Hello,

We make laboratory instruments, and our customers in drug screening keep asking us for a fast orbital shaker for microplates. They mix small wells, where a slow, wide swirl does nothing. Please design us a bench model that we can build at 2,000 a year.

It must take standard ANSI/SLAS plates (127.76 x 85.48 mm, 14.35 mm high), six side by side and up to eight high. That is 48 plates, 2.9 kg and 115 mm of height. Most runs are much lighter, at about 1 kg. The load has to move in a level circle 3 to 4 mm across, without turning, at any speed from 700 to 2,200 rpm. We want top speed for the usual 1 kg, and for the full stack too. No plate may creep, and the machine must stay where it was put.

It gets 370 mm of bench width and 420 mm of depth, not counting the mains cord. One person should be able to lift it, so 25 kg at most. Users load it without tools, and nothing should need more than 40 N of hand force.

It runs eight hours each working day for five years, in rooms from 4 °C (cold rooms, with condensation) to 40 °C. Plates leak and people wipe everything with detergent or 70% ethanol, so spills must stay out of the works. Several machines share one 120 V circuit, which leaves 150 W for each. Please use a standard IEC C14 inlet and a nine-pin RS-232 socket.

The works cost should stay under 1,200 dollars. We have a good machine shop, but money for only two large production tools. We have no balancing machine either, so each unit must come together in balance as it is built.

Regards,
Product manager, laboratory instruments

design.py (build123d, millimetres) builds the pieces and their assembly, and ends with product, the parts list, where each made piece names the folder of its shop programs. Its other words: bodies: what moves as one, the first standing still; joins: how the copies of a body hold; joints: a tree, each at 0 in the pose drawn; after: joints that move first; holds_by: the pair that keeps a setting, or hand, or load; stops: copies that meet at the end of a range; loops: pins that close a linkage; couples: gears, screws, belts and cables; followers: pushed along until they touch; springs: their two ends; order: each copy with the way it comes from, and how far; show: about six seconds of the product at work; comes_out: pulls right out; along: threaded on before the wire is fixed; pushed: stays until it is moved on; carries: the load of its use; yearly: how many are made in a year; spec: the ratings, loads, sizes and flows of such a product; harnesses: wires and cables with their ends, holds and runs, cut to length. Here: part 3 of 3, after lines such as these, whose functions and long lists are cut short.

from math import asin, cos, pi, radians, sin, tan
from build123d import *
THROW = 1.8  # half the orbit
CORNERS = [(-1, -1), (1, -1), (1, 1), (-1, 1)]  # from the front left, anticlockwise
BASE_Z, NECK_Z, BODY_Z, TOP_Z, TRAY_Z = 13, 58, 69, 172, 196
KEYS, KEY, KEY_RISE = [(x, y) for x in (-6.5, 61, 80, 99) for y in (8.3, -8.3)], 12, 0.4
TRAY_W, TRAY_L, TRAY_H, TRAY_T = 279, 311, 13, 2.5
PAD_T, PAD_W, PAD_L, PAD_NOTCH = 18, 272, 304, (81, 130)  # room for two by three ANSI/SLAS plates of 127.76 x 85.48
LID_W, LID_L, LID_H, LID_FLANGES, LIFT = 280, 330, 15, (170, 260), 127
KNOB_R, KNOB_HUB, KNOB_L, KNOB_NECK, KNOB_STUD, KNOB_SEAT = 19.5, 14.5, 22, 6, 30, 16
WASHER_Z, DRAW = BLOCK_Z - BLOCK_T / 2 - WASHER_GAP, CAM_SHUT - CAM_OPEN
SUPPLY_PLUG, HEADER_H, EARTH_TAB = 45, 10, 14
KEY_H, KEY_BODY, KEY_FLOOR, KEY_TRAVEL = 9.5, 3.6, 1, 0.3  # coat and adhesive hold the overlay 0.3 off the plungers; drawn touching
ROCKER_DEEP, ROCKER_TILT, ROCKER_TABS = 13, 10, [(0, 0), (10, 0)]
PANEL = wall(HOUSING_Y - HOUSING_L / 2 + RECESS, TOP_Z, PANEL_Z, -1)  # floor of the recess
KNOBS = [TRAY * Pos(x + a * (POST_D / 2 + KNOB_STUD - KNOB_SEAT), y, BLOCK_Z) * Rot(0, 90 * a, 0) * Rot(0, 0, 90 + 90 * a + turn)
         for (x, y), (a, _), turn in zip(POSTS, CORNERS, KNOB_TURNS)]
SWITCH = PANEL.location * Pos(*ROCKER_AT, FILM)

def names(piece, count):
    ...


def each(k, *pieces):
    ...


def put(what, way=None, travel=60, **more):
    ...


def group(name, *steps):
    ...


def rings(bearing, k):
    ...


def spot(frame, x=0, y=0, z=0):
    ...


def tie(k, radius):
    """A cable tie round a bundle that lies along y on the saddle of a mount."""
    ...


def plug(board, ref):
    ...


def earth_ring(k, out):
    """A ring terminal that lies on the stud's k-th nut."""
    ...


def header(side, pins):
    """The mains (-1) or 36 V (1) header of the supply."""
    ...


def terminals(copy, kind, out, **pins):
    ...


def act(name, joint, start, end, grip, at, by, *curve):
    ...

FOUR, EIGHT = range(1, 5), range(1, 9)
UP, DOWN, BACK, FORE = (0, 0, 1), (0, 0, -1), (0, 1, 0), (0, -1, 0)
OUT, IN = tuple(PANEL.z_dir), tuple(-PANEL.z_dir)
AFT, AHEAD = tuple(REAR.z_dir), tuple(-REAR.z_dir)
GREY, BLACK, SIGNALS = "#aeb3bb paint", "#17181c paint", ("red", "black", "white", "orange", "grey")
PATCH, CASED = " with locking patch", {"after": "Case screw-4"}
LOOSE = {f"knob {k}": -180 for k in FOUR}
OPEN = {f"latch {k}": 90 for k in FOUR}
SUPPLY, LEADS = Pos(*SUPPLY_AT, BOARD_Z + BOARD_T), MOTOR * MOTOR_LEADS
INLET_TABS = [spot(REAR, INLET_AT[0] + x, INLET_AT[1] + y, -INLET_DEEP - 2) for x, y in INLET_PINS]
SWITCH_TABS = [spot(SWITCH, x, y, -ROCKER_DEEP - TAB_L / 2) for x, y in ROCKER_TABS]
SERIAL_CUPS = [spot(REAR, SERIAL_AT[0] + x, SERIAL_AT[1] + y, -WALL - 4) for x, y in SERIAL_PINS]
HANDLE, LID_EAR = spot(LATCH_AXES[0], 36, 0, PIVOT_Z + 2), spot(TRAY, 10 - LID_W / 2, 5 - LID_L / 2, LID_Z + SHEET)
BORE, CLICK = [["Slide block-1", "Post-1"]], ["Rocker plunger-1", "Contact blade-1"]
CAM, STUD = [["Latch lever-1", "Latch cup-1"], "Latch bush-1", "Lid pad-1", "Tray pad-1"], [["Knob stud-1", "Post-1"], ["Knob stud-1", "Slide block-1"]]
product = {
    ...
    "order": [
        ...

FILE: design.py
        group("drive",
              put("Drive base-1"),
              # Outer rings are pressed home by a tube on the upper one, through the spacer
              *[step for k in FOUR for step in (
                  group(f"idler {k}", put(f"Idler-{k}"), put(rings("Idler bearing", 2 * k - 1), DOWN, 80), put(f"Idler spacer-{k}", DOWN, 80),
                        put(rings("Idler bearing", 2 * k), DOWN, 30), put(f"Idler nut-{k}", DOWN, 20)),
                  put(f"@idler {k}", UP, 90), put(f"Lock ring-{k}", UP),
                  group(f"cup {k}", put(f"Column cup-{k}"), put(rings("Column bearing", k), UP, 20)), put(f"@cup {k}", UP, 30))],
              put(names("Pin nut", 4), UP, 20), put(names("Column", 4), UP, 20), put(names("Cup screw", 12), UP, 45),
              group("spindle", put("Spindle-1"), put(rings("Spindle bearing", 1), DOWN), put("Spindle spacer-1", UP, 130), put(rings("Spindle bearing", 2), UP, 100)),
              put("@spindle", UP, 120), put("Spindle circlip-1", UP, 80), put("Trim weight-1", DOWN, 20), put("Trim set screw-1", FORE, 15),
              put("Spindle pulley-1", UP, 80), put("Pulley set screw-1", BACK, 15),
              group("motor", put(["Motor-1", "Motor shaft-1"]), put("Motor plate-1", UP), put(names("Motor screw", 4), UP),
                    put("Motor pulley-1", UP), put("Motor set screw-1", BACK, 15)),
              put("@motor", UP, 100), put("Belt-1", in_place="wound"),  # endless: slipped over the pulleys with the motor slid inward
              put(names("Plate washer", 2), UP), put(names("Plate screw", 2), UP),
              put("Counterweight-1", UP), put("Weight set screw-1", BACK, 15),
              put(names("Tie mount", 5), UP), put(names("Mount screw", 5), UP)),
        put("@drive", UP), put(names("Drive screw", 4), UP),
        put("Power supply-1", UP), put("Control board-1", UP), put(names("Board screw", 8), UP),
        group("housing",
              put("Housing-1"), put("Cover rail-1", IN, 20), put(names("Rail screw", 2), OUT, 20),
              put(names("Display screw", 4), OUT, 20), put(names("Display standoff", 4), IN, 20),
              group("display", put("Display board-1"), put(names("LED display", 2), OUT, 20),
                    *[put(each(k, "Key switch", "Key plunger"), OUT, 20) for k in EIGHT]),
              put("@display", IN, 30), put(names("Display nut", 4), IN, 20),
              group("overlay", put("Overlay-1"), put(names("Window", 2), IN, 20)),
              put("@overlay", OUT, 20), put(["Mains switch-1", "Rocker-1", "Rocker spring-1", *CLICK], OUT, 40),
              put("Mains inlet-1", AFT), put(names("Inlet screw", 2), AFT, 20), put("Serial socket-1", AFT, 20), put(names("Jack screw", 2), AFT, 20),
              put("Vent hood-1", AFT, 20), put(names("Hood screw", 2), AFT, 20),
              put("Earth stud-1", AFT, 30), put("Earth washer-1", AHEAD, 20), put("Earth nut-1", AHEAD, 20)),
        put("@housing", UP, 160), put(names("Case screw", 4), UP, 20), put("Earth nut-2", AHEAD, 20), put("Earth nut-3", AHEAD, 20),
        group("cover", put("Cover-1"), put("Cover gasket-1", DOWN, 20), put(names("Collar", 5), UP, 20)),
        put("@cover", UP), put(names("Cover screw", 10), UP, 20), put(names("Slinger", 4), UP, 30), put("Spindle slinger-1", UP, 30),
        group("boss", put("Tray boss-1"), put(rings("Crank bearing", 1), UP, 20)),
        put("@boss", UP, 30),
        group("tray", put("Tray-1"), put(names("Corner bracket", 4), DOWN, 20), put(names("Bracket screw", 8), UP, 20),
              put("Tray plate-1", UP, 30), put(names("Post collar", 4), UP, 20), put(names("Post", 4), UP, 30), put(names("Post nut", 4), DOWN, 20)),
        put("@tray", UP, 30), put(names("Boss screw", 4), UP, 40), put(names("Column screw", 4), UP, 40), put("Tray pad-1", UP, 30),
        group("lid", put("Lid-1"), put("Lid pad-1", DOWN, 30), put(names("Latch bush", 4), DOWN, 20), put(names("Latch cup", 4), UP, 20),
              *[step for k in FOUR for step in (
                  group(f"lever {k}", put(f"Draw bolt-{k}"), put(f"Latch lever-{k}", UP, 30), put(f"Pivot pin-{k}", FORE, 20)), put(f"@lever {k}", UP))],
              *[step for k, left, right in ((1, 1, 2), (2, 4, 3)) for step in (
                  group(f"bar {k}", put(f"Crossbar-{k}"), put(f"Slide block-{left}", (-1, 0, 0), 20), put(f"Slide block-{right}", (1, 0, 0), 20)),
                  put(f"@bar {k}", DOWN, 40))],
              put(names("Latch washer", 4), DOWN, 20), put(names("Latch nut", 4), DOWN, 20)),
        put("@lid", UP, 160),
        *[step for k, (a, _) in zip(FOUR, CORNERS) for step in (group(f"knob {k}", put(f"Knob stud-{k}"), put(f"Knob-{k}", (a, 0, 0), 30)), put(f"@knob {k}", (a, 0, 0), 20))],
    ],
    "show": [
        {"move": OPEN, "seconds": 0.4}, {"move": LOOSE, "seconds": 0.3}, {"move": {"lid": DRAW, "rear bar": DRAW}, "seconds": 0.2}, {"move": {"height": 100}, "seconds": 0.6},
        {"move": {"height": 0}, "seconds": 0.6}, {"move": dict.fromkeys(LOOSE, 0), "seconds": 0.3}, {"move": {"lid": 0, "rear bar": 0}, "seconds": 0.2},
        {"move": dict.fromkeys(OPEN, 0), "seconds": 0.4},
        {"light": True, "seconds": 0.2}, {"move": {"motor": 3840}, "seconds": 3, "steady": True},
    ],
    "carries": [{"on": ["Tray pad-1"], "newtons": 32}],
    "harnesses": [
        {"name": "Mains", "after": "Inlet screw-2",
         "ends": {"inlet": terminals("Mains inlet-1", "spade 4.8", AHEAD, L=INLET_TABS[0], N=INLET_TABS[1]), "supply": header(-1, 3) | CASED,
                  "switch": terminals("Mains switch-1", "flag", DOWN, A=SWITCH_TABS[0], B=SWITCH_TABS[1])},
         "holds": {"front": tie(1, 2.4) | CASED, "rear": tie(2, 2.4) | CASED, "fork": {"at": [-108, 125, 64], "along": BACK}},
         "runs": [{"via": ["switch", 150, [-106, -130, 84], [-126, -118, 80], [-124, -80, 66], "front", 112, "rear", 48, "fork"], "cover": "sleeve"},
                  ["fork", 70, "inlet"], ["fork", 50, "supply"]],
         "wires": [["L", "inlet.L", "switch.A", "AWG18 black", 1], ["L switched", "switch.B", "supply.1", "AWG18 brown", 1], ["N", "inlet.N", "supply.3", "AWG18 white", 1]]},
        {"name": "Earth", "after": "Case screw-4",
         "ends": {"inlet": terminals("Mains inlet-1", "spade 4.8", AHEAD, PE=INLET_TABS[2]), "stud": earth_ring(1, (1, 0, 0))},
         "runs": [["inlet", 105, [-95, 152, 120], [-78, 180, 142], "stud"]], "wires": [["PE", "inlet.PE", "stud.1", "AWG18 green-yellow"]]},
        {"name": "Supply earth", "after": "Earth nut-2",
         "ends": {"stud": earth_ring(2, (-1, 0, 0)), "supply": terminals("Power supply-1", "spade 4.8", UP, PE=spot(SUPPLY, -SUPPLY_PLUG, EARTH_TAB, 2))},
         "runs": [["stud", 130, [-137, 180, 130], [-130, 175, 84], "supply"]], "wires": [["PE", "stud.1", "supply.PE", "AWG18 green-yellow"]]},
        {"name": "36 V", "after": "Board screw-8", "ends": {"supply": header(1, 2), "board": plug("Control", "J1")}, "runs": [["supply", 55, "board"]],
         "wires": [["+36V", "supply.1", "board.1", "AWG20 red", 3], ["GND", "supply.2", "board.2", "AWG20 black", 3]]},
        {"name": "Motor", "after": "Board screw-8",
         "ends": {"motor": {"on": "Motor-1", "by": "lead", "at": spot(LEADS), "out": tuple(Plane(LEADS).z_dir), "row": tuple(Plane(LEADS).x_dir), "pitch": 2},
                  "phases": plug("Control", "J2"), "hall": plug("Control", "J3")},
         "holds": {"tie": tie(5, 2.4), "fork": {"at": [86, 114, 60], "along": BACK}},
         "runs": [{"via": ["motor", 80, [70, 46, 66], "tie", 31, "fork"], "cover": "braid"}, ["fork", 36, "phases"], ["fork", 39, "hall"]],
         "wires": [*[[net, f"motor.{k}", f"phases.{k}", f"AWG20 {colour}", 3] for k, (net, colour) in enumerate(zip("UVW", ("yellow", "green", "blue")), 1)],
                   *[[net, f"motor.{k + 3}", f"hall.{k}", f"AWG26 {colour}", 0.02] for k, (net, colour) in enumerate(zip(("+5V", "GND", "H1", "H2", "H3"), SIGNALS), 1)]]},
        {"name": "Display", "after": "Case screw-4", "ends": {"display": plug("Display", "J1"), "board": plug("Control", "J4")},
         "holds": {"front": tie(3, 1.5), "rear": tie(4, 1.5)},
         "runs": [{"via": ["display", 120, [56, -104, 90], "front", 117, "rear", 115, [24, 84, 58], [22, 118, 60], "board"], "cover": "ties"}],
         "wires": [[net, f"display.{k}", f"board.{k}", f"AWG26 {colour}", 0.2] for k, (net, colour) in enumerate(zip(("+5V", "GND", "SDA", "SCL", "IRQ"), SIGNALS), 1)]},
        {"name": "Serial", "after": "Case screw-4",
         "ends": {"socket": terminals("Serial socket-1", "solder", AHEAD, TX=SERIAL_CUPS[1], RX=SERIAL_CUPS[2], GND=SERIAL_CUPS[4]), "board": plug("Control", "J5")},
         "runs": [{"via": ["socket", 135, "board"], "cover": "twisted"}],
         "wires": [[net, f"socket.{net}", f"board.{k}", f"AWG26 {colour}"] for k, (net, colour) in enumerate(zip(("GND", "RX", "TX"), SIGNALS[1:]), 1)]},
    ],
    "spec": {
        "grams": 21800, "volts": 120, "watts": 120, "rpm": 2500, "meets": ["water", "ethanol"], "range_c": [4, 40],
        "loads": [{"joint": "motor", "newton_metres": 0.19}],
        "work": [{"drive": "latch 1", "by": "hand", "out": "bolt 1", "travel": DRAW, "newtons": 150}],
        "acts": [
            act("lid latch open", "latch 1", 0, 90, "Latch lever-1", HANDLE, CAM, [0, 0], [3, 33], [17, 21], [35, 0], [55, -12], [90, 2]),
            act("loosen a knob", "knob 1", 0, -180, "Knob-1", spot(KNOBS[0], z=KNOB_SEAT), STUD, [0, 1100], [-15, 30], [-180, 20]),
            act("lift the lid level, by two opposite ears", "height", 0, LIFT, "Lid-1", LID_EAR, BORE, [0, 11], [LIFT, 11]),
            {"act": "lift a plate onto the pad", "mate": "SBS plate", "hold": "Tray pad-1", "at": [0, THROW, TRAY_Z + TRAY_T + PAD_T], "curve": [[0, 0.6], [130, 0.6]], "source": "worked"},
            act("lower the lid level, by two opposite ears", "height", LIFT, 0, "Lid-1", LID_EAR, BORE, [LIFT, -10], [0, -10]),
            act("tighten a knob", "knob 1", -180, 0, "Knob-1", spot(KNOBS[0], z=KNOB_SEAT), STUD, [-180, 20], [-15, 30], [0, 1500]),
            act("lid latch close", "latch 1", 90, 0, "Latch lever-1", HANDLE, CAM, [90, 0], [70, 13], [55, 29], [35, 33], [17, 19], [10, 11], [0, 0]),
            act("switch on", "power", -2 * ROCKER_TILT, 0, "Rocker-1", spot(SWITCH, 8, 0, 2.7), ["Rocker spring-1", CLICK],
                [-2 * ROCKER_TILT, 5.1], [-12.5, 4], [-ROCKER_TILT, 1.6], [-7.5, -0.6], [0, -1.8]),
            # The finger presses the plunger through the overlay's pillow
            act("key press", "key 1", 0, KEY_TRAVEL, "Key plunger-1", spot(PANEL, *KEYS[0], KEY_RISE), ["the switch's dome", "the overlay"], [0, 2], [0.15, 6], [0.25, 5], [KEY_TRAVEL, 7]),
        ],
    },
}
